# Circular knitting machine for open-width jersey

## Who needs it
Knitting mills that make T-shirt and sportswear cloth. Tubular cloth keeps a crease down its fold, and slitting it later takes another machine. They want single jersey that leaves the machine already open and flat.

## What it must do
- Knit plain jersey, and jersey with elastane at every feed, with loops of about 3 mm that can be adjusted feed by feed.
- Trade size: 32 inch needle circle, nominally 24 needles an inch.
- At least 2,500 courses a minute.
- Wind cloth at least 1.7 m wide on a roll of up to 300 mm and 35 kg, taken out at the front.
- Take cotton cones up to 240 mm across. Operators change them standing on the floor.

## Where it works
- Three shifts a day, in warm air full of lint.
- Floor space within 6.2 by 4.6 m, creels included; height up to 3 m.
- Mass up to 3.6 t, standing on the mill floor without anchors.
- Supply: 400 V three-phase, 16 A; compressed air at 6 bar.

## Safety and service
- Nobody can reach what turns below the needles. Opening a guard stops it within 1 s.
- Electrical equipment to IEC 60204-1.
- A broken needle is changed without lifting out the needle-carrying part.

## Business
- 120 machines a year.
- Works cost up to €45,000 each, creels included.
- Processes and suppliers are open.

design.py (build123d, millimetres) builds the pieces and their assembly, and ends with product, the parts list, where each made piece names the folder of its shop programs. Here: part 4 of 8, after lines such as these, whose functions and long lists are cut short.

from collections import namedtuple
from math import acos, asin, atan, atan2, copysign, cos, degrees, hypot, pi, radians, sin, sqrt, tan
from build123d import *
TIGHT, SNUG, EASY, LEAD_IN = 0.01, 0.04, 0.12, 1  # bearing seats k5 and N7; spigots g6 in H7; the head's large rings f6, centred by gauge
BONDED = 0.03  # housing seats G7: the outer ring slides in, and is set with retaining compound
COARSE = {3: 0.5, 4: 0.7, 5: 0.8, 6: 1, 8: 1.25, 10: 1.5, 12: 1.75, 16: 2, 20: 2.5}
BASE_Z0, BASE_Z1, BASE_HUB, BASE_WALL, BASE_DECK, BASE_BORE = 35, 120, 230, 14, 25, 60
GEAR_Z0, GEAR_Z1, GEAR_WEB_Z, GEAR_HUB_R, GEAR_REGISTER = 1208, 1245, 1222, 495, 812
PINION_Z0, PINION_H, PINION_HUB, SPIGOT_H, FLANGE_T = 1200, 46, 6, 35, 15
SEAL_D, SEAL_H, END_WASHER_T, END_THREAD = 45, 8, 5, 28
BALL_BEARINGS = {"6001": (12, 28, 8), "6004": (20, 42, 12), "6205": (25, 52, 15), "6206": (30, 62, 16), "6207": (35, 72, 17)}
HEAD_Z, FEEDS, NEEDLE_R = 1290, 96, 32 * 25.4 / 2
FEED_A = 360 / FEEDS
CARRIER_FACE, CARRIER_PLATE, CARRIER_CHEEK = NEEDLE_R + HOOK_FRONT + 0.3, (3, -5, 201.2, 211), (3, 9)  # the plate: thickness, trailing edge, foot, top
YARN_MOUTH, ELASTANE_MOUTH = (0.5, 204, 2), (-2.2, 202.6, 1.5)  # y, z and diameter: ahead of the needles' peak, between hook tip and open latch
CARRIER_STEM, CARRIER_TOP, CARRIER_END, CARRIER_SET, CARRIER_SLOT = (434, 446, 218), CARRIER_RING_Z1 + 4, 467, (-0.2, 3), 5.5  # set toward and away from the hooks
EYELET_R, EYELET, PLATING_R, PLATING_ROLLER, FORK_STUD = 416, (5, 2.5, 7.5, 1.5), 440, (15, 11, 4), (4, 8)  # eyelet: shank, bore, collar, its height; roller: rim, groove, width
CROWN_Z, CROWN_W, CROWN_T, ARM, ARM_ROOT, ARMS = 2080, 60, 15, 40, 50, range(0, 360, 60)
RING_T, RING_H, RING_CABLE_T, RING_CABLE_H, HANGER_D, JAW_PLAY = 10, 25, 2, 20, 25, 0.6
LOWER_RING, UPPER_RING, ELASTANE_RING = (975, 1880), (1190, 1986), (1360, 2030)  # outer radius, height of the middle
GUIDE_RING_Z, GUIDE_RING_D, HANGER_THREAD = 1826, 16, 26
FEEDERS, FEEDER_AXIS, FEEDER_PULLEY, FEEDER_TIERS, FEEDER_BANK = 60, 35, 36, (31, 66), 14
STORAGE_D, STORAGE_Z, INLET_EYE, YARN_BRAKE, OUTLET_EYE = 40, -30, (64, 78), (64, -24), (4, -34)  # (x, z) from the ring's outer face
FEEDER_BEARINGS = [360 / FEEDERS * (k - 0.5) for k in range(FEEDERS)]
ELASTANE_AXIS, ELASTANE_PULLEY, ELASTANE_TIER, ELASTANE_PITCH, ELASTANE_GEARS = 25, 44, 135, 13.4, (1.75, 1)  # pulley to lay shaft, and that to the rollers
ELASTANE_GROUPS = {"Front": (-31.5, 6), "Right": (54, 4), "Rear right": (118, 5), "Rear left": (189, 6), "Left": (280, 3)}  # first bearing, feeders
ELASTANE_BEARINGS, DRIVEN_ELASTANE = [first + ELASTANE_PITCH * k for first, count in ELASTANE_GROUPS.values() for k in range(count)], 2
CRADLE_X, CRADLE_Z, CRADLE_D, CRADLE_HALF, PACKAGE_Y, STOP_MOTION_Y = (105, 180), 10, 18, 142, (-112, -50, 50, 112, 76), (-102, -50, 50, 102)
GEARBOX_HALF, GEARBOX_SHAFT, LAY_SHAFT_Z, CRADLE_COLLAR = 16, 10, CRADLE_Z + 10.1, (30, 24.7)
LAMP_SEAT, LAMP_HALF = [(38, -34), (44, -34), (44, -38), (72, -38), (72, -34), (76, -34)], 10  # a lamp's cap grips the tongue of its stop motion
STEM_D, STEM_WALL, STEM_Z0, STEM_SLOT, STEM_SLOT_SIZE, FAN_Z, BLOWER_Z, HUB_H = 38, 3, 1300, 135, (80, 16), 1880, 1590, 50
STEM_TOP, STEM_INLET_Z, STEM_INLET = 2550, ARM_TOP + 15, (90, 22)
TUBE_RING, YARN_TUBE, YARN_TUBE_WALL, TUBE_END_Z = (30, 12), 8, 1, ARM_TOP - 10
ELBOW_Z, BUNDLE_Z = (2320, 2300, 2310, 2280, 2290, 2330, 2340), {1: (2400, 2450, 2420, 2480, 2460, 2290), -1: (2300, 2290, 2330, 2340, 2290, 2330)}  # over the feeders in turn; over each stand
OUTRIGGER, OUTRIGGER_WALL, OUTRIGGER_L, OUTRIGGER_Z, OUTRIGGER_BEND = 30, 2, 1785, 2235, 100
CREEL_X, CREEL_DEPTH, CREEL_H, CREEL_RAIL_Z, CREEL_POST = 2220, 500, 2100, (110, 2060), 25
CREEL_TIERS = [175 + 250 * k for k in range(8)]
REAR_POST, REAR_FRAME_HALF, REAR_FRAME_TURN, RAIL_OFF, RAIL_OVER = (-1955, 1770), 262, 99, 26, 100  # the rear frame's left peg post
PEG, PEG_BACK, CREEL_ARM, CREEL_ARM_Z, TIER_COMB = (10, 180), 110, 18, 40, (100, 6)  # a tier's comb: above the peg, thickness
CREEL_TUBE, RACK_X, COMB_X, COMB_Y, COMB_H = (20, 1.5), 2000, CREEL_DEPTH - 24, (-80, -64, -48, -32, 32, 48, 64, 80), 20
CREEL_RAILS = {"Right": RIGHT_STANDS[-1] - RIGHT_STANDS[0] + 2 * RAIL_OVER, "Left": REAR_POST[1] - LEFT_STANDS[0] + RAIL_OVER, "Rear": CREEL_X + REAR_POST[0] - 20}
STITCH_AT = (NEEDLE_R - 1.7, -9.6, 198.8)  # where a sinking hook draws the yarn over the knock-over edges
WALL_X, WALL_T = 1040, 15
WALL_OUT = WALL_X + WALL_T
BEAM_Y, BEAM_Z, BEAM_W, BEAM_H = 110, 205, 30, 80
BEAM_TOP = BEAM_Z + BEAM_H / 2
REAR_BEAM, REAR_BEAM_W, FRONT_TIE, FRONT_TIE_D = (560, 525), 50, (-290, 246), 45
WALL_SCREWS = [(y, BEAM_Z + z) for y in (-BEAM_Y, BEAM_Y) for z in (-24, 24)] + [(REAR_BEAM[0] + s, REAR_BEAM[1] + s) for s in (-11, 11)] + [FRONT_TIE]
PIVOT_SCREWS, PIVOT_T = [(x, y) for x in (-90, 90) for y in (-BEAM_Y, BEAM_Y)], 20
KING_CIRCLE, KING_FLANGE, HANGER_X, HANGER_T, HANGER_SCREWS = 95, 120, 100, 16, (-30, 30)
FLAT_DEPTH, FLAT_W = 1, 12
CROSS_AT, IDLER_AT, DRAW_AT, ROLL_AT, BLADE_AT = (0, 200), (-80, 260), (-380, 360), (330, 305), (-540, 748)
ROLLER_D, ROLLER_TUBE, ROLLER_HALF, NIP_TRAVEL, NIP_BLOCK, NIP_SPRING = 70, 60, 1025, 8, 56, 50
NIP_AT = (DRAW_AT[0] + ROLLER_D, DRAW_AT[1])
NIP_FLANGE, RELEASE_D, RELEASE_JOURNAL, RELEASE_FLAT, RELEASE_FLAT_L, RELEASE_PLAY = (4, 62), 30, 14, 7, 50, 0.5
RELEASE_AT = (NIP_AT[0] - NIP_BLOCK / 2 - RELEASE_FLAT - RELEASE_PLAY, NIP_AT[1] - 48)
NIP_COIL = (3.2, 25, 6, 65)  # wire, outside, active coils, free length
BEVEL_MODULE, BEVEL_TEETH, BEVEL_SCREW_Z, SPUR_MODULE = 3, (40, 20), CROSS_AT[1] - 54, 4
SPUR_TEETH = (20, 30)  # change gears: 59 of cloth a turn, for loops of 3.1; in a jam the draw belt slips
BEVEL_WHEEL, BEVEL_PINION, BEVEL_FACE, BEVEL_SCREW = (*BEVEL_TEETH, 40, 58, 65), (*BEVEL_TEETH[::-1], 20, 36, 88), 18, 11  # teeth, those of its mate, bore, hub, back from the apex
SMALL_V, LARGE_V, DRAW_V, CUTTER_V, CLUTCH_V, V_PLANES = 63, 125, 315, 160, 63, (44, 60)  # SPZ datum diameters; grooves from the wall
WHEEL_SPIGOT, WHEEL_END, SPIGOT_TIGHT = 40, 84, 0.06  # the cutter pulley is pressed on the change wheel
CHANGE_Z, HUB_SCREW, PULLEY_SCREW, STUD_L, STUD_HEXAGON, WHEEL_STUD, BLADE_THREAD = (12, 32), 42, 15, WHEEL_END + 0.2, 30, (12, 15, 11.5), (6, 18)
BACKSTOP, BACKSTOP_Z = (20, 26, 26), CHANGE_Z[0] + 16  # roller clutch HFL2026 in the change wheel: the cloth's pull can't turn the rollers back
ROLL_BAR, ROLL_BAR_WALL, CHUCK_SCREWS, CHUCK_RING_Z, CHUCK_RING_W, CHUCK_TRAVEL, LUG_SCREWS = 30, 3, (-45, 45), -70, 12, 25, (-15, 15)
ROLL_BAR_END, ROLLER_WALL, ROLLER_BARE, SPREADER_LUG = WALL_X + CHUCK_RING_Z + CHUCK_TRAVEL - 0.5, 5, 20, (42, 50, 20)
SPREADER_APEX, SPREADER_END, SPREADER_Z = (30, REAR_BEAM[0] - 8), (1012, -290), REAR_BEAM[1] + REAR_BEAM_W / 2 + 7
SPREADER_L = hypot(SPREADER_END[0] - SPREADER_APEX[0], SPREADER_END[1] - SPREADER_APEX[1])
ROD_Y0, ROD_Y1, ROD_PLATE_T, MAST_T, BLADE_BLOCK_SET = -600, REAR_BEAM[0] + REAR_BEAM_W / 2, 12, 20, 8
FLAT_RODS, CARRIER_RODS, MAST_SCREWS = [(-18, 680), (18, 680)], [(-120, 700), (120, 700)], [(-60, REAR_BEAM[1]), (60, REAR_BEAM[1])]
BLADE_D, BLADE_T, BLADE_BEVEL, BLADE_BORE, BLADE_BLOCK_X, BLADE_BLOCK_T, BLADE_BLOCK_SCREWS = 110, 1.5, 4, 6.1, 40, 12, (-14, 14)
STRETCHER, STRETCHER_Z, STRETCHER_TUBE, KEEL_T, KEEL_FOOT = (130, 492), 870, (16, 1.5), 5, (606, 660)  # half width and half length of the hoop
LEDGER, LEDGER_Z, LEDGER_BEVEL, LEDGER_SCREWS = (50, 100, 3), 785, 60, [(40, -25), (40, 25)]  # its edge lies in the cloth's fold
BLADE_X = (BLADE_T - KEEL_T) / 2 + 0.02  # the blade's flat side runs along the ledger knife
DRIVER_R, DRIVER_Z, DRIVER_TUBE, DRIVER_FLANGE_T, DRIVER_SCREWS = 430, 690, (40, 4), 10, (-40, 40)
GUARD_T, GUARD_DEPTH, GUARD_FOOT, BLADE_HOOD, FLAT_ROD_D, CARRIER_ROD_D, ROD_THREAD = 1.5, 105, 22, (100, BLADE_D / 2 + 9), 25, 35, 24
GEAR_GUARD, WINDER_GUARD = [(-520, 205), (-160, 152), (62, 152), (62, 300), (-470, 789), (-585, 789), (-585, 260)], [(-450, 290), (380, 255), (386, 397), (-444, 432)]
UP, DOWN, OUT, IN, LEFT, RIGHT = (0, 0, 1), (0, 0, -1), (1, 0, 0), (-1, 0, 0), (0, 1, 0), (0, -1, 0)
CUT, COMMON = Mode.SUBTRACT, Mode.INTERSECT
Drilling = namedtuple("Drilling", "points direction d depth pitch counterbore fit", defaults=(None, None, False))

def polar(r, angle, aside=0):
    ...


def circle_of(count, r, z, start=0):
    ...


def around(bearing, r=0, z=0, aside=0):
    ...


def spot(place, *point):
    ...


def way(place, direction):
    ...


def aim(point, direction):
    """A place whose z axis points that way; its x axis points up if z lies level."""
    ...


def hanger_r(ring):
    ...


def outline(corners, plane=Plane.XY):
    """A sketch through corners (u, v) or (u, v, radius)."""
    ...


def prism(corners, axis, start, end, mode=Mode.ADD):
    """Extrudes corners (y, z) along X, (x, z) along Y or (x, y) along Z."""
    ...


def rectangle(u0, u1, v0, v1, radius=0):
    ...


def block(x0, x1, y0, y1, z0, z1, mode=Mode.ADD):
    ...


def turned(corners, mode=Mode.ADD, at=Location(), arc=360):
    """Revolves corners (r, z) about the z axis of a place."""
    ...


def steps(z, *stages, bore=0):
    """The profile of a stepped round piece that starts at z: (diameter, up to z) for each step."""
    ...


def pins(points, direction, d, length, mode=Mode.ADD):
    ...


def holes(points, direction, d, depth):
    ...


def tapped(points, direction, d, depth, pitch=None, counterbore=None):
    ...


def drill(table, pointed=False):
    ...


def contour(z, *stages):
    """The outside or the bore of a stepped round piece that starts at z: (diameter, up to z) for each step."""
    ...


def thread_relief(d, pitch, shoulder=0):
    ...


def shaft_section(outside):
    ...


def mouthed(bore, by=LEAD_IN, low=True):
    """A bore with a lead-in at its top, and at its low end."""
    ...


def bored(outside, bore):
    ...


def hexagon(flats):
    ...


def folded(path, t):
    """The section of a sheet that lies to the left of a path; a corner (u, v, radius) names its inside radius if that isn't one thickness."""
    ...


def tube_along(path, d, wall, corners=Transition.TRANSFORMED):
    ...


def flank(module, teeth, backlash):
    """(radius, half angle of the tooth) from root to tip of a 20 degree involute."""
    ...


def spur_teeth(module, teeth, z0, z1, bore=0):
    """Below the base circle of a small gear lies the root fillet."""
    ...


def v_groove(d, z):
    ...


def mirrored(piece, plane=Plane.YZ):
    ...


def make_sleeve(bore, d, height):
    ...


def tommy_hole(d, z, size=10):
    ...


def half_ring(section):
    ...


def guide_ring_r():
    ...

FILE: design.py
def tube_ring_holes():
    r, t = hanger_r(UPPER_RING), TUBE_RING[1]
    return [Drilling([(*polar(r, k * ARMS.step), t) for k in (-1, 0, 1)], DOWN, 11, t), Drilling(circle_of(FEEDS, r, t, FEED_A / 2 - 90)[:FEEDS // 2], DOWN, YARN_TUBE + 2, t)]


def make_tube_ring():
    """Holds the ends of the yarn tubes over the feeders"""
    r, (width, t) = hanger_r(UPPER_RING), TUBE_RING
    with BuildPart() as p:
        half_ring(rectangle(r - width / 2, r + width / 2, 0, t))
        drill(tube_ring_holes())
    return p.part


def stem_slots():
    return [Plane.XZ * Pos(0, z + STEM_SLOT - STEM_Z0) * SlotOverall(*STEM_SLOT_SIZE, rotation=90) for z in (FAN_Z, BLOWER_Z)]


def make_ring_cable(ring):
    """Flat cable round a ring; the feeders' contact pins pierce it."""
    return make_sleeve(2 * ring[0], 2 * (ring[0] + RING_CABLE_T), RING_CABLE_H)


def feeder_jaw():
    """It hangs on the ring's upper edge, and grips ring and cable across their height; the ring's outer face is x = 0."""
    upper = [(-RING_T, RING_H / 2), (0, RING_H / 2), (0, RING_CABLE_H / 2), (RING_CABLE_T, RING_CABLE_H / 2)]
    return upper + [(x, -z - JAW_PLAY) for x, z in upper[::-1]]


def feeder_body():
    """Jaw, housing and the bracket of the eyes; the yarn passes inlet eye, disc brake, wheel and outlet eye."""
    (in_x, in_z), (brake_x, brake_z), (out_x, out_z), jaw = INLET_EYE, YARN_BRAKE, OUTLET_EYE, RING_H / 2 + 4
    prism(feeder_jaw() + [(-RING_T, -jaw), (in_x - 4, -jaw), (in_x - 4, jaw), (-RING_T, jaw)], "Y", -15, 15)
    prism([(-RING_T, -9), (FEEDER_AXIS, -15, 60), (in_x - 4, -7, 4), (in_x - 4, 7, 4), (FEEDER_AXIS, 15, 60), (-RING_T, 9)], "Z", -jaw, jaw, COMMON)
    prism([(in_x - 6, brake_z), (in_x - 4, brake_z), (in_x - 4, in_z - 2), (in_x + 4, in_z - 2), (in_x + 4, in_z), (in_x - 6, in_z)], "Y", -3, 3)
    holes([(in_x, 0, in_z)], DOWN, 3, 2)
    turned([(0, -4), (6, -4), (3, 0), (6, 4), (0, 4)], at=aim((brake_x, 0, brake_z), LEFT))
    block(out_x - 1, out_x + 1, -3, 3, out_z - 4, -jaw)
    holes([(out_x - 1, 0, out_z)], OUT, 3, 2)


def feeder_wheel():
    """Storage wheel below, with the cone that pushes the turns down; above, a pulley for each of the two belts."""
    r = STORAGE_D / 2
    pulleys = [stage for z in FEEDER_TIERS for stage in ((10, z - 7.5), (FEEDER_PULLEY + 5, z - 5.5), (FEEDER_PULLEY, z + 5.5), (FEEDER_PULLEY + 5, z + 7.5))]
    storage = [(r, STORAGE_Z - 10), (r, STORAGE_Z + 6), (r + 2, STORAGE_Z + 12)]
    turned(shaft_section(storage + contour(storage[-1][1], *pulleys)), at=Pos(FEEDER_AXIS, 0, 0))


def make_feeder_bank(count):
    with BuildPart() as p:
        feeder_body()
        feeder_wheel()
    return Compound([Rot(0, 0, 360 / FEEDERS * (k - count // 2)) * Pos(r, 0, z) * p.part.solid() for k in range(count) for r, z in (LOWER_RING, UPPER_RING)])


def make_feeder_body():
    with BuildPart() as p:
        feeder_body()
        holes([(FEEDER_AXIS, 0, -20)], UP, 10.1, 45)
    return p.part


def make_feeder_wheel():
    with BuildPart() as p:
        feeder_wheel()
    return p.part


def make_elastane_body():
    """Ribbed gearbox, a wire that keeps the packages on, and a bar with four stop motions."""
    nose, low, high, bore = CRADLE_X[1] + 24, CRADLE_Z - 24, CRADLE_Z + 24, GEARBOX_SHAFT + 0.1
    arm = [(80, -30), (100, low), (nose, low, 23), (nose, high, 23)]
    with BuildSketch() as pockets:
        add(outline([(8, -30), *arm, (8, high)]))
        offset(amount=-3, kind=Kind.INTERSECTION)
        with Locations((68, 0), (sum(CRADLE_X) / 2, 0)):
            Rectangle(3, 80, mode=CUT)
        with Locations(*[(x, CRADLE_Z) for x in CRADLE_X]):
            Circle(13, mode=CUT)
    with BuildLine() as wire:
        FilletPolyline(*[(x, s * (CRADLE_HALF + 0.3), z) for s in (-1, 1) for x, z in ((190, 70), (40, 84))[::-s]], radius=10)
    with BuildPart() as p:
        prism(feeder_jaw() + [(-RING_T, -30), *arm, (-RING_T, high)], "Y", -GEARBOX_HALF, GEARBOX_HALF)
        for s in (1, -1):
            extrude(Plane.XZ.offset(GEARBOX_HALF * s) * pockets.sketch, 6, dir=(0, s, 0), mode=CUT)
        prism(rectangle(ELASTANE_AXIS - 14, ELASTANE_AXIS + 18, -12, 12, 5), "Z", high, ELASTANE_TIER - 10)
        tube_along(wire.wire(), 3, 0)
        block(44, 50, STOP_MOTION_Y[0] - 18, STOP_MOTION_Y[-1] + 18, -24, -8)
        for y in STOP_MOTION_Y:
            prism([*LAMP_SEAT, (76, -8), (70, -2), (38, -2)], "Y", y - LAMP_HALF, y + LAMP_HALF)
        holes([(x, -GEARBOX_HALF, CRADLE_Z) for x in CRADLE_X], LEFT, bore, 2 * GEARBOX_HALF)
        holes([(ELASTANE_AXIS, 0, LAY_SHAFT_Z)], UP, bore, ELASTANE_TIER)
        holes([(ELASTANE_AXIS - 8.1, 0, LAY_SHAFT_Z)], OUT, bore + 0.1, CRADLE_X[1] - ELASTANE_AXIS + 16.2)
    return p.part


def make_elastane_pulley():
    z = ELASTANE_TIER
    with BuildPart() as p:
        turned(steps(LAY_SHAFT_Z + GEARBOX_SHAFT / 2 + 0.1, (GEARBOX_SHAFT, z - 9.9), (ELASTANE_PULLEY + 10, z - 6), (ELASTANE_PULLEY, z + 6), (ELASTANE_PULLEY + 10, z + 10)), at=Pos(ELASTANE_AXIS, 0, 0))
    return p.part


def make_lay_shaft():
    """Inside the gearbox, from the pulley's spindle to both rollers"""
    with BuildPart() as p:
        pins([(ELASTANE_AXIS - 8, 0, LAY_SHAFT_Z)], OUT, GEARBOX_SHAFT, CRADLE_X[1] - ELASTANE_AXIS + 16)
    return p.part


CRADLES = [aim((x, 0, CRADLE_Z), LEFT) for x in CRADLE_X]


def make_cradle_roller():
    """Its collars keep the packages off the gearbox."""
    collar, end = CRADLE_COLLAR
    with BuildPart() as p:
        turned(steps(-CRADLE_HALF, (CRADLE_D, -end), (collar, -GEARBOX_HALF - 0.1), (GEARBOX_SHAFT, GEARBOX_HALF + 0.1), (collar, end), (CRADLE_D, CRADLE_HALF)))
    return p.part


def elastane_group(group):
    first, count = ELASTANE_GROUPS[group]
    return [a for a in (first + ELASTANE_PITCH * k for k in range(count)) if a != ELASTANE_BEARINGS[DRIVEN_ELASTANE]]


def make_elastane_group(group, *parts):
    return Compound([around(a, *ELASTANE_RING) * part.solid() for a in elastane_group(group) for part in parts])


def make_stop_lamps():
    """A lamp cap with its feeler roller under each stop motion; all are one piece"""
    with BuildPart() as p:
        prism([*LAMP_SEAT, (73, -55), (42, -57)], "Y", -LAMP_HALF, LAMP_HALF)
        pins([(77, -2, -56)], LEFT, 13, 4)
    return Compound([around(a, ELASTANE_RING[0], 0, y) * p.part.solid() for a in ELASTANE_BEARINGS for y in STOP_MOTION_Y])


def package_axis(d, y=0):
    return aim((sum(CRADLE_X) / 2, y, CRADLE_Z + sqrt(((d + CRADLE_D) / 2) ** 2 - ((CRADLE_X[1] - CRADLE_X[0]) / 2) ** 2)), LEFT)

def make_packages(d, places):
    """Each lies by its weight on two cradle rollers, which unwind it."""
    with BuildPart() as p:
        turned([(37, -28.5), (41.5, -28.5), (41.5, -25), (d / 2, -25), (d / 2, 25), (41.5, 25), (41.5, 28.5), (37, 28.5)])
    return Compound([around(ELASTANE_BEARINGS[k], *ELASTANE_RING) * package_axis(d, PACKAGE_Y[j]) * p.part.solid() for k, taken in places for j in taken])


def make_centre_stem():
    """Hose and leads go in above the arms, and leave by a slot above each hub."""
    slots = stem_slots()
    with BuildPart() as p:
        turned(steps(0, (STEM_D, STEM_TOP - STEM_Z0), bore=STEM_D - 2 * STEM_WALL))
        with BuildSketch(Plane.YZ), Locations((0, STEM_INLET_Z - STEM_Z0)):
            SlotOverall(*STEM_INLET, rotation=90)
        extrude(amount=STEM_D, both=True, mode=CUT)
        for slot in slots:
            extrude(slot, STEM_D, dir=LEFT, mode=CUT)
    return p.part


def make_stem_cap():
    """Keeps lint out of the stem; its ribs are 0.2 tight"""
    bore = STEM_D - 2 * STEM_WALL
    core, rib = bore - 2, bore + 0.2
    with BuildPart() as p:
        turned(steps(-12, (core, -10), (rib, -7), (core, -5), (rib, -2), (core, 0), (STEM_D, 3)))
        holes([(0, 0, -12)], UP, core - 4, 12)
        fillet(p.edges().sort_by(Axis.Z)[-1], 2)
    return p.part


def creel_rail(side):
    d, wall = CREEL_TUBE
    return make_sleeve(d - 2 * wall, d, CREEL_RAILS[side])


def make_rotary_hub(d):
    """Gear motor and rotary joint that clamp round the stem; the rotor runs between its collars."""
    with BuildPart() as p:
        turned(steps(0, (d, 14), (60, 38), (d, HUB_H), bore=STEM_D))
    return p.part


def make_fan_carrier():
    """Two lint fans on arms."""
    with BuildPart() as p:
        turned(steps(14.1, (96, 37.9), bore=60.1))
        for bearing in (-80, 172):
            fan = around(bearing, 105, -28) * Rot(0, 122, 0)
            pins([spot(around(bearing, 40, 26))], way(around(bearing), OUT), 16, 110)
            pins([spot(around(bearing, 140, 26))], DOWN, 12, 50)
            turned([(0, 0), (40, 0, 12), (40, 80), (14, 84), (14, 125), (0, 125)], at=fan)
            for a in range(0, 360, 90):
                extrude(fan * Rot(0, 0, a) * Pos(0, 0, 106) * Rot(35, 0, 0) * outline([(10, -8), (60, -36, 18), (60, 36, 18), (10, 8)]), 1, both=True)
    return p.part


def make_blower_arm():
    """Blows lint off the needles as it goes round."""
    with BuildLine() as path:
        FilletPolyline((-40, 0, 30), (-400, 0, 30), (-400, 0, -45), radius=20)
    with BuildPart() as p:
        turned(steps(14.1, (90, 37.9), bore=60.1))
        tube_along(path.wire(), 8, 1)
    return p.part


def make_cloth_lamp():
    with BuildPart() as p:
        turned([(0, -170), (35, -170, 30), (35, -20), (26, -10), (26, 30), (STEM_D / 2, 30), (STEM_D / 2, 0), (0, 0)])
    return p.part


# ---------------------------------------------------------------- creels

def peg_post(place, reach, back):
    """Its pegs and arms point along x, to the tube post."""
    (d, length), toward = PEG, way(place, OUT)
    pins([spot(place)], UP, CREEL_POST, CREEL_H)
    pins([spot(place, 0, 0, z) for z in (CREEL_ARM_Z, CREEL_RAIL_Z[1])], toward, CREEL_ARM, reach)
    pins([spot(place, -back, 0, z) for z in CREEL_TIERS], toward, d, back + length)


def rail_clamps(place):
    """The rails run along y, behind the peg post."""
    with Locations(*[place * Pos(-21, 0, z) for z in CREEL_RAIL_Z]):
        Box(42, 20, 32)
    holes([spot(place, -RAIL_OFF, -10, z) for z in CREEL_RAIL_Z], way(place, LEFT), CREEL_TUBE[0], 20)


def tube_post():
    """With a comb at the top, and one above each tier."""
    (above, t), top = TIER_COMB, CREEL_RAIL_Z[1]
    pins([(CREEL_DEPTH, 0, 0)], UP, CREEL_POST, CREEL_H)
    block(COMB_X - 10, CREEL_DEPTH + 20, COMB_Y[0] - 10, COMB_Y[-1] + 10, top - COMB_H / 2, top + COMB_H / 2)
    with Locations(*[(COMB_X + 4, 0, z + above) for z in CREEL_TIERS[:-1]]):
        Box(24, COMB_Y[-1] - COMB_Y[0] + 20, t)
    holes([(COMB_X, y, CREEL_TIERS[0]) for y in COMB_Y], UP, YARN_TUBE, top)


def make_creel_stand():
    """Peg post at the origin, tube post at +x."""
    with BuildPart() as p:
        peg_post(Location(), CREEL_DEPTH, PEG_BACK)
        rail_clamps(Location())
        tube_post()
    return p.part


def frame_post(side):
    return Pos(0, side * REAR_FRAME_HALF, 0) * Rot(0, 0, -side * degrees(atan2(REAR_FRAME_HALF, CREEL_DEPTH)))


def make_creel_frame():
    """Two peg posts, for the running cones and their reserves, and the tube post that they share."""
    with BuildPart() as p:
        for side in (1, -1):
            peg_post(frame_post(side), hypot(REAR_FRAME_HALF, CREEL_DEPTH), CREEL_POST)
        pins([(0, -REAR_FRAME_HALF, CREEL_H - CREEL_ARM)], LEFT, CREEL_ARM, 2 * REAR_FRAME_HALF)
        rail_clamps(Pos(0, REAR_FRAME_HALF, 0) * Rot(0, 0, 90 - REAR_FRAME_TURN))
        tube_post()
    return p.part


def outrigger_path():
    """From a stanchion, at the origin, out to a creel stand and down over its tube post."""
    with BuildLine() as path:
        FilletPolyline((-20, 0, 0), (OUTRIGGER_L, 0, 0), (OUTRIGGER_L, 0, CREEL_RAIL_Z[1] + COMB_H / 2 - OUTRIGGER_Z), radius=OUTRIGGER_BEND)
    return path.wire()


def outrigger_hole():
    """The screw's head passes the upper wall and bears on the lower"""
    return [Drilling([(0, 0, OUTRIGGER / 2)], DOWN, d, depth) for d, depth in ((9, OUTRIGGER), (14, OUTRIGGER_WALL))]


def make_outrigger():
    path = outrigger_path()
    with BuildPart() as p:
        with BuildSketch(Plane.YZ.offset((path @ 0).X)):
            RectangleRounded(OUTRIGGER, OUTRIGGER, 2 * OUTRIGGER_WALL)
            offset(amount=-OUTRIGGER_WALL, mode=CUT)
        sweep(path=path)
        drill(outrigger_hole())
    return p.part


def make_right_creel_rail():
    return creel_rail("Right")


def make_left_creel_rail():
    return creel_rail("Left")


def make_rear_creel_rail():
    return creel_rail("Rear")


def make_yarn_cones(d, tiers):
    """The cones on the pegs of one stand."""
    with BuildPart() as p:
        turned([(5, 20), (32, 20), (32, 30), (d / 2, 30), (d / 2 - 14, 180), (20, 180), (20, 192), (5, 192)])
    return Compound([aim((0, 0, CREEL_TIERS[tier]), OUT) * p.part.solid() for tier in tiers])


def yarn_tube_ways(side, stands):
    pegs = [(*spot(stand, COMB_X, side * y, tier), top) for stand, top in zip(stands, BUNDLE_Z[side]) for y, tier in zip(COMB_Y, CREEL_TIERS)]
    for k, (x, y, tier, top) in enumerate(pegs):
        end, elbow = around(side * FEED_A * (k + 0.5), hanger_r(UPPER_RING)), ELBOW_Z[min(k, len(pegs) - 1 - k) % len(ELBOW_Z)]
        yield [(x, y, tier), (x, y, top), spot(end, 0, 0, elbow), spot(end, 0, 0, TUBE_END_Z)]


def make_yarn_tubes(side, stands):
    """One tube from each peg: up through the comb, across in the stand's bundle, and down into the tube ring; each corner is an elbow, and all are one piece"""
    tubes = []
    for corners in yarn_tube_ways(side, stands):
        with BuildPart() as tube:
            tube_along(Wire.make_polygon(corners, close=False), YARN_TUBE, YARN_TUBE_WALL, Transition.RIGHT)
        tubes.append(tube.part.solid())
    return Compound(tubes)


def to_the_hooks(mouth):
    """Through a mouth of the carrier, and along the needles to the one that draws the loop."""
    y, z, d = mouth
    return [(CARRIER_FACE + CARRIER_PLATE[0] + 1, y, z), (CARRIER_FACE - 0.2, y - d / 4, z), STITCH_AT]


def yarn_way(k):
    """The corners of a feed's yarn, from its tube to the needles. The feeders of the two rings take turns."""
    tube, carrier = around(FEED_A * (k - 0.5), hanger_r(UPPER_RING), TUBE_END_Z), around(FEED_A * k, 0, HEAD_Z)
    feeder = around(FEEDER_BEARINGS[(k + 1) // 2 % FEEDERS], *(LOWER_RING if k % 2 else UPPER_RING))
    (in_x, in_z), (out_x, out_z) = INLET_EYE, OUTLET_EYE
    return [spot(tube), *through(feeder, (in_x, 0, in_z + 1), (in_x + 3, 0, STORAGE_Z + 2), (FEEDER_AXIS, 0.7 * STORAGE_D, STORAGE_Z), (out_x, 0, out_z)),
            spot(around(FEED_A * (k + 0.5), guide_ring_r() - GUIDE_RING_D / 4, GUIDE_RING_Z + GUIDE_RING_D / 2 + 1)),
            *through(carrier, (EYELET_R, 0, CARRIER_TOP + EYELET[3]), *to_the_hooks(YARN_MOUTH))]


def elastane_way(k, place):
    """From a package on the front feeder, over the feeler of its stop motion and under the carrier's roller, to the needles."""
    feeder, carrier, (y, z, _) = around(ELASTANE_BEARINGS[DRIVEN_ELASTANE], *ELASTANE_RING), around(FEED_A * k, 0, HEAD_Z), ELASTANE_MOUTH
    return [*through(feeder, (CRADLE_X[0] + CRADLE_D / 2, PACKAGE_Y[place], CRADLE_Z), (82, STOP_MOTION_Y[place], -62)), *through(carrier, (PLATING_R + 1, y, z), *to_the_hooks(ELASTANE_MOUTH))]


# ---------------------------------------------------------------- take-down

def led_in(outside, by=LEAD_IN):
    """A shaft with a lead-in at both ends."""
    (r0, z0), (r1, z1) = outside[0], outside[-1]
    return [(r0 - by, z0), (r0, z0 + by), *outside[1:-1], (r1, z1 - by), (r1 - by, z1)]


def shaft_flat(d, z):
    """For a set screw."""
    block(d / 2 - FLAT_DEPTH, d, -d, d, z - FLAT_W / 2, z + FLAT_W / 2, CUT)


def set_screw_hole(hub, bore, z):
    return [tapped([(hub / 2, 0, z)], IN, 6, (hub - bore) / 2 + 5)]


def housing_seat(point, direction, number, t, play=-2 * TIGHT):
    """N7 unless it has play, with a shoulder behind the outer ring."""
    _, d, width = BALL_BEARINGS[number]
    return Drilling([point], direction, d - 4, t, counterbore=(d + play, width), fit=True)


def king_pin_contour():
    seat = BEAM_TOP - BASE_Z1
    return led_in(contour(-10, (BASE_BORE - SNUG, 0), (KING_FLANGE, FLANGE_T), (40 - SNUG, 65), (36, seat), (30 + TIGHT, seat + 16)))  # shaft seat 6206


def king_pin_holes():
    return [Drilling(circle_of(3, KING_CIRCLE / 2, 0, 60), UP, 11, FLANGE_T)]


def make_king_pin():
    """The base's top is z = 0."""
    with BuildPart() as p:
        turned(shaft_section(king_pin_contour()))
        drill(king_pin_holes())
        shaft_flat(40, BEVEL_SCREW_Z - BASE_Z1)
    return p.part


def back_cone(teeth, mate):
    """Gives the place of a point (r, y) of the spur gear that a bevel gear's heel unrolls to; then root and flank of that gear, and the size of the toe against the heel."""
    cone, reach = atan2(teeth, mate), BEVEL_MODULE * hypot(teeth, mate) / 2
    place = lambda r, y=0: Vector(r * cos(cone), y, r * sin(cone) - reach / cos(cone))
    return place, *flank(BEVEL_MODULE, teeth / cos(cone), 0.25), 1 - BEVEL_FACE / reach


def bevel_contours(teeth, mate, bore, hub, back):
    place, root, side, toe = back_cone(teeth, mate)
    tip, under, floor = place(side[-1][0]), place(root - 5), place(root - 1) * toe
    return ([(hub / 2, -back), (hub / 2, under.Z), *[(v.X, v.Z) for v in (under, tip, tip * toe)]],
            [(bore / 2 + LEAD_IN, -back), (bore / 2, LEAD_IN - back), (bore / 2, floor.Z), *[(v.X, v.Z) for v in (floor, tip * toe)]])


def bevel_gear(teeth, mate, bore, hub, back):
    """Straight bevel gear with its apex at the origin and its hub toward -z."""
    (place, root, side, toe), (outside, inside) = back_cone(teeth, mate), bevel_contours(teeth, mate, bore, hub, back)
    half_pitch = 180 / teeth * cos(atan2(teeth, mate))
    (_, foot), middle, (high, head) = side[::2]
    left, right = ([place(*polar(r, s * (half_pitch - h))) for r, h in ((root, foot), middle, (high + 0.3, head - degrees(0.15 / high)))] for s in (-1, 1))
    section = lambda f: Wire([*[Edge.make_three_point_arc(*[v * f for v in run]) for run in (left, right)], *[Edge.make_line(left[k] * f, right[k] * f) for k in (0, -1)]])
    gap = Solid.make_loft([section(1.02), section(toe - 0.02)], ruled=True)
    with BuildPart() as p:
        bored(outside, inside[:-1])
        with PolarLocations(0, teeth, 180 / teeth * (teeth > mate)):
            add(gap, mode=CUT)
        drill(set_screw_hole(hub, bore, BEVEL_SCREW - back))
    return p.part


def make_bevel_wheel():
    return bevel_gear(*BEVEL_WHEEL)


def make_bevel_pinion():
    return bevel_gear(*BEVEL_PINION)


def pivot_plate_holes():
    return [housing_seat((0, 0, 0), UP, "6206", PIVOT_T), Drilling([(x, y, 0) for x, y in PIVOT_SCREWS], UP, 11, PIVOT_T),
            Drilling([(HANGER_X + HANGER_T / 2, y, 0) for y in HANGER_SCREWS], UP, 9, PIVOT_T)]


def make_pivot_plate():
    with BuildPart() as p:
        prism(rectangle(-125, 125, -BEAM_Y - 15, BEAM_Y + 15, 10), "Z", 0, PIVOT_T)
        drill(pivot_plate_holes())
    return p.part


def bearing_block(corners, seat, *screws):
    """Along x from 0."""
    with BuildPart() as p:
        prism(corners, "X", 0, seat.depth)
        drill([seat])
        drill(screws, pointed=True)
    return p.part


def shaft_hanger():
    top = BEAM_TOP - CROSS_AT[1]
    return ([(-40, top), (-40, -30, 20), (40, -30, 20), (40, top)], housing_seat((HANGER_T, 0, 0), IN, "6004", HANGER_T),
            tapped([(HANGER_T / 2, y, top) for y in HANGER_SCREWS], DOWN, 8, 20))


def make_shaft_hanger():
    return bearing_block(*shaft_hanger())


def beam_ends(points):
    return [tapped([(s * WALL_X, *at) for at in points], (-s, 0, 0), 10, 26) for s in (1, -1)]


def cross_beam_holes():
    return [*beam_ends([(0, z - BEAM_Z) for _, z in WALL_SCREWS[:2]]), tapped([(x, 0, BEAM_H / 2) for x, _ in PIVOT_SCREWS[::2]], DOWN, 10, 22)]


def make_cross_beam():
    with BuildPart() as p:
        Box(2 * WALL_X, BEAM_W, BEAM_H)
        drill(cross_beam_holes())
    return p.part


def rear_beam_holes():
    half = REAR_BEAM_W / 2
    return [*beam_ends([(y - REAR_BEAM[0], z - REAR_BEAM[1]) for y, z in WALL_SCREWS[4:6]]), tapped([(x, half, 0) for x, _ in MAST_SCREWS], RIGHT, 10, 24),
            tapped([(s * SPREADER_APEX[0], SPREADER_APEX[1] - REAR_BEAM[0], half) for s in (-1, 1)], DOWN, 8, 22)]


def make_rear_beam():
    with BuildPart() as p:
        Box(2 * WALL_X, REAR_BEAM_W, REAR_BEAM_W)
        drill(rear_beam_holes())
    return p.part


def front_tie_holes():
    return beam_ends([(0, 0)])


def make_front_tie():
    """Holds the walls apart under the rollers."""
    with BuildPart() as p:
        pins([(-WALL_X, 0, 0)], OUT, FRONT_TIE_D, 2 * WALL_X)
        drill(front_tie_holes())
    return p.part


def guard_edges(corners):
    """The middle of each edge, with z along it and x pointing outward; its length; and whether it has a foot, which the wall carries where it faces up, down or back."""
    for a, b in zip(corners, corners[1:] + corners[:1]):
        start, run = Vector(0, *a), Vector(0, *b) - Vector(0, *a)
        outward = run.normalized().cross(Vector(OUT))
        yield Plane(start + run / 2, x_dir=outward, z_dir=-run), run.length, run.length > 300 and outward.Y > -0.5


def guard_screws(corners):
    return [spot(edge.location, 2 * GUARD_T + GUARD_FOOT / 2 + 1, 0, share * length)[1:] for edge, length, foot in guard_edges(corners) if foot
            for share in ((-0.25, 0.25) if length > 600 else (0,))]


def guard(corners):
    """Keeps lint and cloth out of the belts; the wall's outer face is x = 0."""
    side = 2 * GUARD_T
    with BuildPart() as p:
        prism(corners, "X", GUARD_DEPTH - GUARD_T, GUARD_DEPTH)
        for edge, length, foot in guard_edges(corners):
            path = [(side + GUARD_FOOT, GUARD_T)] * foot + [(side, GUARD_T), (side, GUARD_DEPTH), (-1, GUARD_DEPTH)]
            extrude(outline(folded(path, GUARD_T), edge), length / 2 - 3, both=True)
        holes([(0, *at) for at in guard_screws(corners)], OUT, 7, GUARD_T)
    return p.part


def make_gear_guard():
    return guard(GEAR_GUARD)


def make_winder_guard():
    return mirrored(guard(WINDER_GUARD))


def side_wall_holes(guarded):
    """From the inner face, which is x = 0."""
    on_wall, through = lambda points: [(0, *at) for at in points], WALL_T + 6
    return [housing_seat((0, *DRAW_AT), OUT, "6004", WALL_T, BONDED), Drilling(on_wall(WALL_SCREWS), OUT, 11, WALL_T), Drilling(on_wall([RELEASE_AT]), OUT, RELEASE_JOURNAL, WALL_T, fit=True),
            Drilling(on_wall((SPREADER_END[1] + y, SPREADER_Z - 17) for y in LUG_SCREWS), OUT, 9, WALL_T), tapped(on_wall(guard_screws(guarded)), OUT, 6, through),
            tapped(on_wall([(y, DRIVER_Z) for y in DRIVER_SCREWS] + [(ROLL_AT[0] + y, ROLL_AT[1]) for y in CHUCK_SCREWS]), OUT, 10, through)]


def drive_wall_holes():
    return [*side_wall_holes(GEAR_GUARD), housing_seat((0, *CROSS_AT), OUT, "6004", WALL_T, BONDED), housing_seat((0, *BLADE_AT), OUT, "6001", WALL_T, BONDED), tapped([(0, *IDLER_AT)], OUT, 12, WALL_T + 7)]


def side_wall(front, top, table):
    """The outer face lies at +x; the front edge stands upright, to that height."""
    y, z = NIP_AT
    half, seat = NIP_BLOCK / 2 + 0.2, y + NIP_BLOCK / 2 + NIP_SPRING
    with BuildPart() as p:
        prism([(front, 140, 70), (540, 140, 20), (600, 200, 20), (600, 570, 20), (80, 730, 20), (front, top, 30)], "X", 0, WALL_T)
        block(0, WALL_T, y - half - 2, y + NIP_BLOCK / 2 + NIP_TRAVEL, z - half, z + half, CUT)
        block(0, WALL_T, y, seat, z - 18, z + 18, CUT)
        block(0, WALL_T, seat - 10, seat, z - 5, z + 5)  # the spring sits over this nose
        holes([(0, *ROLL_AT)], OUT, 24, WALL_T)
        holes([(0, 110, 510)], OUT, 180, WALL_T)  # hand and sling hole
        drill(table)
    return p.part


def make_drive_wall():
    return side_wall(BLADE_AT[0] - 40, BLADE_AT[1] + 40, drive_wall_holes())


def make_winder_wall():
    return mirrored(side_wall(-440, 730, side_wall_holes(WINDER_GUARD)))


def borne_shaft(number, d, start, bearing, end):
    """Along z, which counts from the machine's axis; its shoulders lie between a bearing and the one in the drive wall."""
    bore, _, width = BALL_BEARINGS[number]
    return led_in(contour(start, (bore - 2 * TIGHT, bearing), (bore + TIGHT, bearing + width), (d, WALL_X), (bore + TIGHT, WALL_X + width), (bore - 2 * TIGHT, end)), 0.5)


def cross_shaft():
    """Its outside and its flats."""
    return borne_shaft("6004", 25, 48, HANGER_X + 4, WALL_OUT + HUB_SCREW + 10), [(20, BEVEL_PINION[-1] - BEVEL_SCREW), (20, WALL_OUT + HUB_SCREW)]


def blade_shaft():
    start = BLADE_X + BLADE_T / 2
    return borne_shaft("6001", 16, start, BLADE_BLOCK_X + 4, WALL_OUT + V_PLANES[1] + 8), [(12, WALL_OUT + HUB_SCREW)], [tapped([(0, 0, start)], UP, *BLADE_THREAD)]


def flatted_shaft(outside, flats=(), table=()):
    with BuildPart() as p:
        turned(shaft_section(outside))
        for flat in flats:
            shaft_flat(*flat)
        drill(table, pointed=True)
    return p.part


def make_cross_shaft():
    return flatted_shaft(*cross_shaft())


def make_blade_shaft():
    return flatted_shaft(*blade_shaft())


def release_shaft_contour():
    return led_in(contour(-WALL_OUT, (RELEASE_JOURNAL - 0.1, 0.3 - WALL_X), (RELEASE_D, WALL_X - 0.3), (RELEASE_JOURNAL - 0.1, WALL_OUT)))


def make_release_shaft():
    """Its flats stand clear of the nip blocks; a quarter turn with the tommy bar opens the nip, and it stays so on the round."""
    with BuildPart() as p:
        turned(shaft_section(release_shaft_contour()))
        for s in (1, -1):
            block(-RELEASE_D, RELEASE_D, -RELEASE_D, -RELEASE_FLAT, s * (WALL_X - RELEASE_FLAT_L), s * WALL_OUT, CUT)
        drill(tommy_hole(RELEASE_D, 0))
    return p.part


def change_pinion_contours():
    """The wall's outer face is z = 0, as for all wheels outside the walls but the cutter pulley."""
    start, end = CHANGE_Z[0] - 1, HUB_SCREW + 9
    return contour(start, (SPUR_MODULE * (SPUR_TEETH[0] + 2), CHANGE_Z[1] + 1), (34, end)), mouthed(contour(start, (20, end)), 0.5)


def change_wheel_contours():
    outside = contour(CHANGE_Z[0], (SPUR_MODULE * (SPUR_TEETH[1] + 2), CHANGE_Z[1]), (SMALL_V + 4, V_PLANES[0] + 8), (WHEEL_SPIGOT + SPIGOT_TIGHT, WHEEL_END))
    return outside[:1] + led_in(outside)[2:], mouthed(contour(CHANGE_Z[0], (BACKSTOP[1] - 2 * TIGHT, WHEEL_END)), 0.5)


def change_gear(teeth, outside, bore):
    spur_teeth(SPUR_MODULE, teeth, outside[0][1], outside[1][1])
    turned(shaft_section(outside[2:]))
    turned(shaft_section(bore), CUT)


def make_change_pinion():
    with BuildPart() as p:
        change_gear(SPUR_TEETH[0], *change_pinion_contours())
        drill(set_screw_hole(34, 20, HUB_SCREW))
    return p.part


def make_change_wheel():
    with BuildPart() as p:
        change_gear(SPUR_TEETH[1], *change_wheel_contours())
        v_groove(SMALL_V, V_PLANES[0])
    return p.part


def wheel_stud_contour():
    """As if the hexagon were round over its corners."""
    return led_in(contour(-WHEEL_STUD[1], (WHEEL_STUD[0], 0), (36, CHANGE_Z[0] - 0.1), (BACKSTOP[0] - TIGHT, STUD_L)), 1.3)


def make_wheel_stud():
    with BuildPart() as p:
        turned(shaft_section(wheel_stud_contour()))
        prism(hexagon(STUD_HEXAGON), "Z", -WALL_T, STUD_L, COMMON)
        turned(thread_relief(WHEEL_STUD[0], COARSE[WHEEL_STUD[0]]), CUT)
        drill([tapped([(0, 0, STUD_L)], DOWN, 10, END_THREAD)], pointed=True)
    return p.part


def roller_pulley(d=LARGE_V, hub=40):
    """Outside, bore, grooves, and the place of the set screw."""
    end = V_PLANES[0] + 8
    return contour(4, (hub, V_PLANES[0] - 8), (d + 4, end)), mouthed(contour(4, (20, end)), 0.5), [(d, V_PLANES[0])], PULLEY_SCREW


def draw_pulley():
    return roller_pulley(DRAW_V, 70)


def cutter_pulley():
    """Outside, bore and groove; the end of its hub is z = 0."""
    groove = WHEEL_END - V_PLANES[1]
    return contour(0, (70, groove - 8), (CUTTER_V + 4, groove + 8)), mouthed(contour(0, (WHEEL_SPIGOT, groove + 8)), 0.5), (CUTTER_V, groove)


def blade_pulley():
    start, end = HUB_SCREW - 8, V_PLANES[1] + 8
    return contour(start, (32, V_PLANES[1] - 8), (SMALL_V + 4, end)), mouthed(contour(start, (12, end)), 0.5), [(SMALL_V, V_PLANES[1])], HUB_SCREW


def v_pulley(outside, bore, grooves, screw):
    with BuildPart() as p:
        bored(outside, bore)
        for groove in grooves:
            v_groove(*groove)
        drill(set_screw_hole(2 * outside[0][0], 2 * bore[1][0], screw))
    return p.part


def make_roller_pulley():
    return v_pulley(*roller_pulley())


def make_draw_pulley():
    return v_pulley(*draw_pulley())


def make_cutter_pulley():
    outside, bore, groove = cutter_pulley()
    with BuildPart() as p:
        bored(outside, bore)
        v_groove(*groove)
    return p.part


def make_blade_pulley():
    return v_pulley(*blade_pulley())


def make_slip_clutch():
    """Friction hub with its pulley, set to 5 N m: it keeps up with the cloth on the bare bar, and slips as the roll grows."""
    with BuildPart() as p:
        turned(steps(4, (40, V_PLANES[0] - 8), (CLUTCH_V + 4, V_PLANES[0] + 8), (62, 60), bore=20))
        prism(hexagon(41), "Z", 60, 70)
        v_groove(CLUTCH_V, V_PLANES[0])
        holes([(0, 0, PULLEY_SCREW)], OUT, 6, 20)
    return p.part


def make_roller_tube():
    return make_sleeve(ROLLER_TUBE - 2 * ROLLER_WALL, ROLLER_TUBE, 2 * ROLLER_HALF)


def make_roller_cover():
    return make_sleeve(ROLLER_TUBE, ROLLER_D, 2 * (ROLLER_HALF - ROLLER_BARE))


def journal_contour(*stub):
    """The tube's end is z = 0; shaft seat 6004."""
    seat = WALL_X - ROLLER_HALF
    return led_in(contour(-30, (ROLLER_TUBE - 2 * ROLLER_WALL - 0.3, 0), (ROLLER_TUBE - 4, 4), (26, seat), (20 + TIGHT, seat + 12), *stub), 0.5)


def draw_journal():
    return journal_contour((20 - 2 * TIGHT, WALL_OUT + V_PLANES[0] + 8 - ROLLER_HALF)), [(20, WALL_OUT + PULLEY_SCREW - ROLLER_HALF)]


def make_draw_journal():
    return flatted_shaft(*draw_journal())


def make_nip_journal():
    return flatted_shaft(journal_contour())


def nip_block():
    """Its body with the spring's nose, its flange, and its seat."""
    half, (t, reach) = NIP_BLOCK / 2, NIP_FLANGE
    return ([(-half, -half), (half, -half), (half, -5), (half + 10, -5), (half + 10, 5), (half, 5), (half, half), (-half, half)], rectangle(-half, half, -reach, reach, 3),
            housing_seat((-t, 0, 0), OUT, "6004", WALL_T + t)._replace(counterbore=(42 - 2 * TIGHT, 12 + t)))


def make_nip_block():
    """Slides in the wall's window, with its flange on the inner face."""
    body, flange, seat = nip_block()
    with BuildPart() as p:
        prism(body, "X", 0, WALL_T)
        prism(flange, "X", -NIP_FLANGE[0], 0)
        drill([seat])
    return p.part


def make_nip_spring():
    """260 N as fitted."""
    wire, outer, *_ = NIP_COIL
    return make_sleeve(outer - 2 * wire, outer, NIP_SPRING)


def make_chuck_housing():
    """Flanged safety chuck; the wall's inner face is z = 0 and the roll lies toward -z."""
    with BuildPart() as p:
        prism(rectangle(-30, 30, -60, 60, 14), "Z", -12, 0)
        turned(steps(-30, (58, -12)))
        holes([(0, 0, 0)], DOWN, 20.1, 30)
        holes([(0, y, 0) for y in CHUCK_SCREWS], DOWN, 11, 12)
    return p.part


def make_chuck_head():
    with BuildPart() as p:
        turned(steps(CHUCK_RING_Z - 3, (68, CHUCK_RING_Z), (64, CHUCK_RING_Z + CHUCK_RING_W + CHUCK_TRAVEL), (68, -30.1), (20, WALL_T + 50)))
        block(-ROLL_BAR / 2, 50, -ROLL_BAR / 2, ROLL_BAR / 2, CHUCK_RING_Z - 3, -33, CUT)
        block(-ROLL_BAR / 2, ROLL_BAR / 2, -ROLL_BAR / 2, ROLL_BAR / 2, CHUCK_RING_Z + CHUCK_TRAVEL, -33)
        shaft_flat(20, WALL_T + PULLEY_SCREW)
    return p.part


def make_chuck_ring():
    """Its nose shuts the pocket over the bar; it slides back to let the roll out."""
    with BuildPart() as p:
        turned(steps(CHUCK_RING_Z, (90, CHUCK_RING_Z + CHUCK_RING_W), bore=64.1))
        block(ROLL_BAR / 2 + 0.1, 36, 0.1 - ROLL_BAR / 2, ROLL_BAR / 2 - 0.1, CHUCK_RING_Z, CHUCK_RING_Z + CHUCK_RING_W)
    return p.part


def make_roll_bar():
    with BuildPart() as p:
        for inset, mode in ((0, Mode.ADD), (ROLL_BAR_WALL, CUT)):
            half = ROLL_BAR / 2 - inset
            prism(rectangle(-half, half, -half, half, ROLL_BAR_WALL + 1 - inset), "X", -ROLL_BAR_END, ROLL_BAR_END, mode)
    return p.part


def spreader_lug_holes():
    return [tapped([(0, y, 0) for y in LUG_SCREWS], IN, 8, 20), tapped([(SPREADER_END[0] - WALL_X, 0, SPREADER_LUG[2] / 2)], DOWN, 8, SPREADER_LUG[2] + 5)]


def make_spreader_axle():
    with BuildPart() as p:
        turned(steps(-12, (20, 69.9), (30, 74.9), (20, SPREADER_L - 59.9), (30, SPREADER_L - 54.9), (20, SPREADER_L + 12)))
        for z0, z1 in ((-12, 60), (SPREADER_L - 50, SPREADER_L + 12)):
            block(7, 11, -11, 11, z0, z1, CUT)
            block(-11, -7, -11, 11, z0, z1, CUT)
        holes([(-10, 0, z) for z in (0, SPREADER_L)], OUT, 9, 20)
    return p.part


def make_spreader_lug():
    with BuildPart() as p:
        Box(*SPREADER_LUG, align=(Align.MAX, Align.CENTER, Align.CENTER))
        drill(spreader_lug_holes(), pointed=True)
    return p.part


def rod_holes():
    return [tapped([(0, 0, 0)], UP, 10, ROD_THREAD), tapped([(0, 0, ROD_Y1 - ROD_Y0)], DOWN, 10, ROD_THREAD)]


def tapped_rod(d):
    return flatted_shaft(contour(0, (d, ROD_Y1 - ROD_Y0)), table=rod_holes())


def make_flattening_rod():
    return tapped_rod(FLAT_ROD_D)


def make_carrier_rod():
    return tapped_rod(CARRIER_ROD_D)


def rod_mast_holes():
    return [Drilling([(x, 0, z) for x, z in FLAT_RODS + CARRIER_RODS + MAST_SCREWS], LEFT, 11, MAST_T)]


def rod_plate_holes():
    return [Drilling([(x, 0, z) for x, z in FLAT_RODS + CARRIER_RODS], RIGHT, 11, ROD_PLATE_T)]


def make_rod_mast():
    with BuildPart() as p:
        prism([(-85, 500, 8), (85, 500, 8), (145, 680, 20), (145, 725, 15), (-145, 725, 15), (-145, 680, 20)], "Y", 0, MAST_T)
        drill(rod_mast_holes())
    return p.part


def make_rod_plate():
    """Joins the rods' front ends, carries the stretcher, and shields the blade; the blade block is raised in the slots by as much as the rods sag."""
    with BuildPart() as p:
        prism([(-145, 670, 15), (-50, 600, 15), (50, 600, 15), (145, 670, 15), (145, 725, 15), (65, 795, 15), (-65, 795, 15), (-145, 725, 15)], "Y", -ROD_PLATE_T, 0)
        drill(rod_plate_holes())
        with BuildSketch(Plane.XZ), Locations(*[(BLADE_BLOCK_X + BLADE_BLOCK_T / 2, BLADE_AT[1] + z + BLADE_BLOCK_SET / 2) for z in BLADE_BLOCK_SCREWS]):
            SlotCenterToCenter(BLADE_BLOCK_SET, 8.5, rotation=90)
        extrude(amount=ROD_PLATE_T, mode=CUT)
    return p.part


def stretcher_path():
    half, end = STRETCHER[0], STRETCHER[1] - STRETCHER[0]
    with BuildLine() as path:
        Line((half, 0), (half, end))
        ThreePointArc((half, end), (0, end + half), (-half, end))
        Line((-half, end), (-half, -end))
        ThreePointArc((-half, -end), (0, -end - half), (half, -end))
        Line((half, -end), (half, -0.5))  # root gap of the butt weld
    return path.wire()


def make_stretcher_hoop():
    """Spreads the tube from inside, so that it comes to the rods without folds."""
    path = stretcher_path()
    with BuildPart() as p:
        tube_along(path, *STRETCHER_TUBE)
    return p.part


LEDGER_SEAT = Plane((-KEEL_T / 2, -STRETCHER[1] - STRETCHER_TUBE[0] / 2, LEDGER_Z), x_dir=LEFT, z_dir=IN).location


def keel_holes():
    return [tapped([spot(LEDGER_SEAT, *at, 0) for at in LEDGER_SCREWS], OUT, 5, KEEL_T + 4)]


def make_ledger_knife():
    """Stands on the keel inside the cloth's fold, which can't give way: the blade shears it against this edge, at x = 0."""
    width, length, t = LEDGER
    with BuildPart() as p:
        prism([(0, 0), (width, 0), (width, t), (t / tan(radians(LEDGER_BEVEL)), t)], "Y", -length / 2, length / 2)
        prism(ledger_plan(), "Z", 0, t, COMMON)
        holes([(*at, 0) for at in LEDGER_SCREWS], UP, 5.5, t)
    return p.part


def ledger_plan():
    return rectangle(0, LEDGER[0], -LEDGER[1] / 2, LEDGER[1] / 2, 10)

def make_stretcher_keel():
    """Reaches in through the slit, under the blade, and rises between the flattening rods to the hoop."""
    (low, high), end, top, rods = KEEL_FOOT, STRETCHER[1] + 8, STRETCHER_Z - STRETCHER_TUBE[0] / 2, FLAT_RODS[0][1]
    root, behind_blade = ROD_Y0 + 25, BLADE_AT[0] + BLADE_D / 2 + 12
    with BuildPart() as p:
        prism([(ROD_Y0, low), (-440, low, 60), (-300, rods + 20, 60), (end - 30, rods + 80, 30), (end, top, 4), (-end, top, 4), (behind_blade, top - 70, 60), (behind_blade, rods + 5, 20),
               (root + 30, rods + 5, 20), (root, high, 20), (ROD_Y0, high)], "X", -KEEL_T / 2, KEEL_T / 2)
        for y0, y1 in ((-420, -15), (15, 440)):
            prism([(y0, rods + 72 + 0.08 * y0, 15), (y1, rods + 72 + 0.08 * y1, 15), (y1, top - 28, 15), (y0, top - 28, 15)], "X", -KEEL_T, KEEL_T, CUT)
        drill(keel_holes())
    return p.part


def blade_block():
    back = ROD_Y0 - BLADE_AT[0]
    return ([(back, -22), (22, -22, 15), (22, 22, 15), (back, 22)], housing_seat((BLADE_BLOCK_T, 0, 0), IN, "6001", BLADE_BLOCK_T),
            tapped([(BLADE_BLOCK_T / 2, back, z) for z in BLADE_BLOCK_SCREWS], LEFT, 6, 18))


def make_blade_block():
    return bearing_block(*blade_block())


def make_blade_hood():
    """Reaches over the edge, under the heads of the blade block's screws; the rod plate's front is y = 0 and the blade's axis z = 0."""
    screw_x = BLADE_BLOCK_X + BLADE_BLOCK_T / 2
    with BuildPart() as p:
        prism(folded([BLADE_HOOD, (-GUARD_T, BLADE_HOOD[1]), (-GUARD_T, -24)], GUARD_T), "X", -16, screw_x + 10)
        holes([(screw_x, 0, z) for z in BLADE_BLOCK_SCREWS], RIGHT, 7, GUARD_T)
    return p.part


def blade_edge():
    return [(BLADE_D / 2, -BLADE_T / 2), (BLADE_D / 2 - BLADE_BEVEL, BLADE_T / 2)]


def make_blade():
    """Bevelled on one side; at 100 rpm its rim runs down past the ledger knife at 20 times the cloth's speed."""
    with BuildPart() as p:
        bored(blade_edge(), contour(-BLADE_T / 2, (BLADE_BORE, BLADE_T / 2)))
    return p.part


def driving_arm_path():
    with BuildLine() as path:
        FilletPolyline((DRIVER_R, 0, GEAR_WEB_Z - DRIVER_FLANGE_T), (DRIVER_R, 0, 1010), (900, 0, DRIVER_Z), (WALL_X - DRIVER_FLANGE_T, 0, DRIVER_Z), radius=120)
    return path.wire()


def make_driving_arm():
    path = driving_arm_path()
    with BuildPart() as p:
        tube_along(path, *DRIVER_TUBE)
    return p.part


def make_arm_flange():
    with BuildPart() as p:
        prism(rectangle(-28, 28, -55, 55, 12), "Z", 0, DRIVER_FLANGE_T)
        holes([(0, y, 0) for y in (*DRIVER_SCREWS, 0)], UP, 11, DRIVER_FLANGE_T)
    return p.part
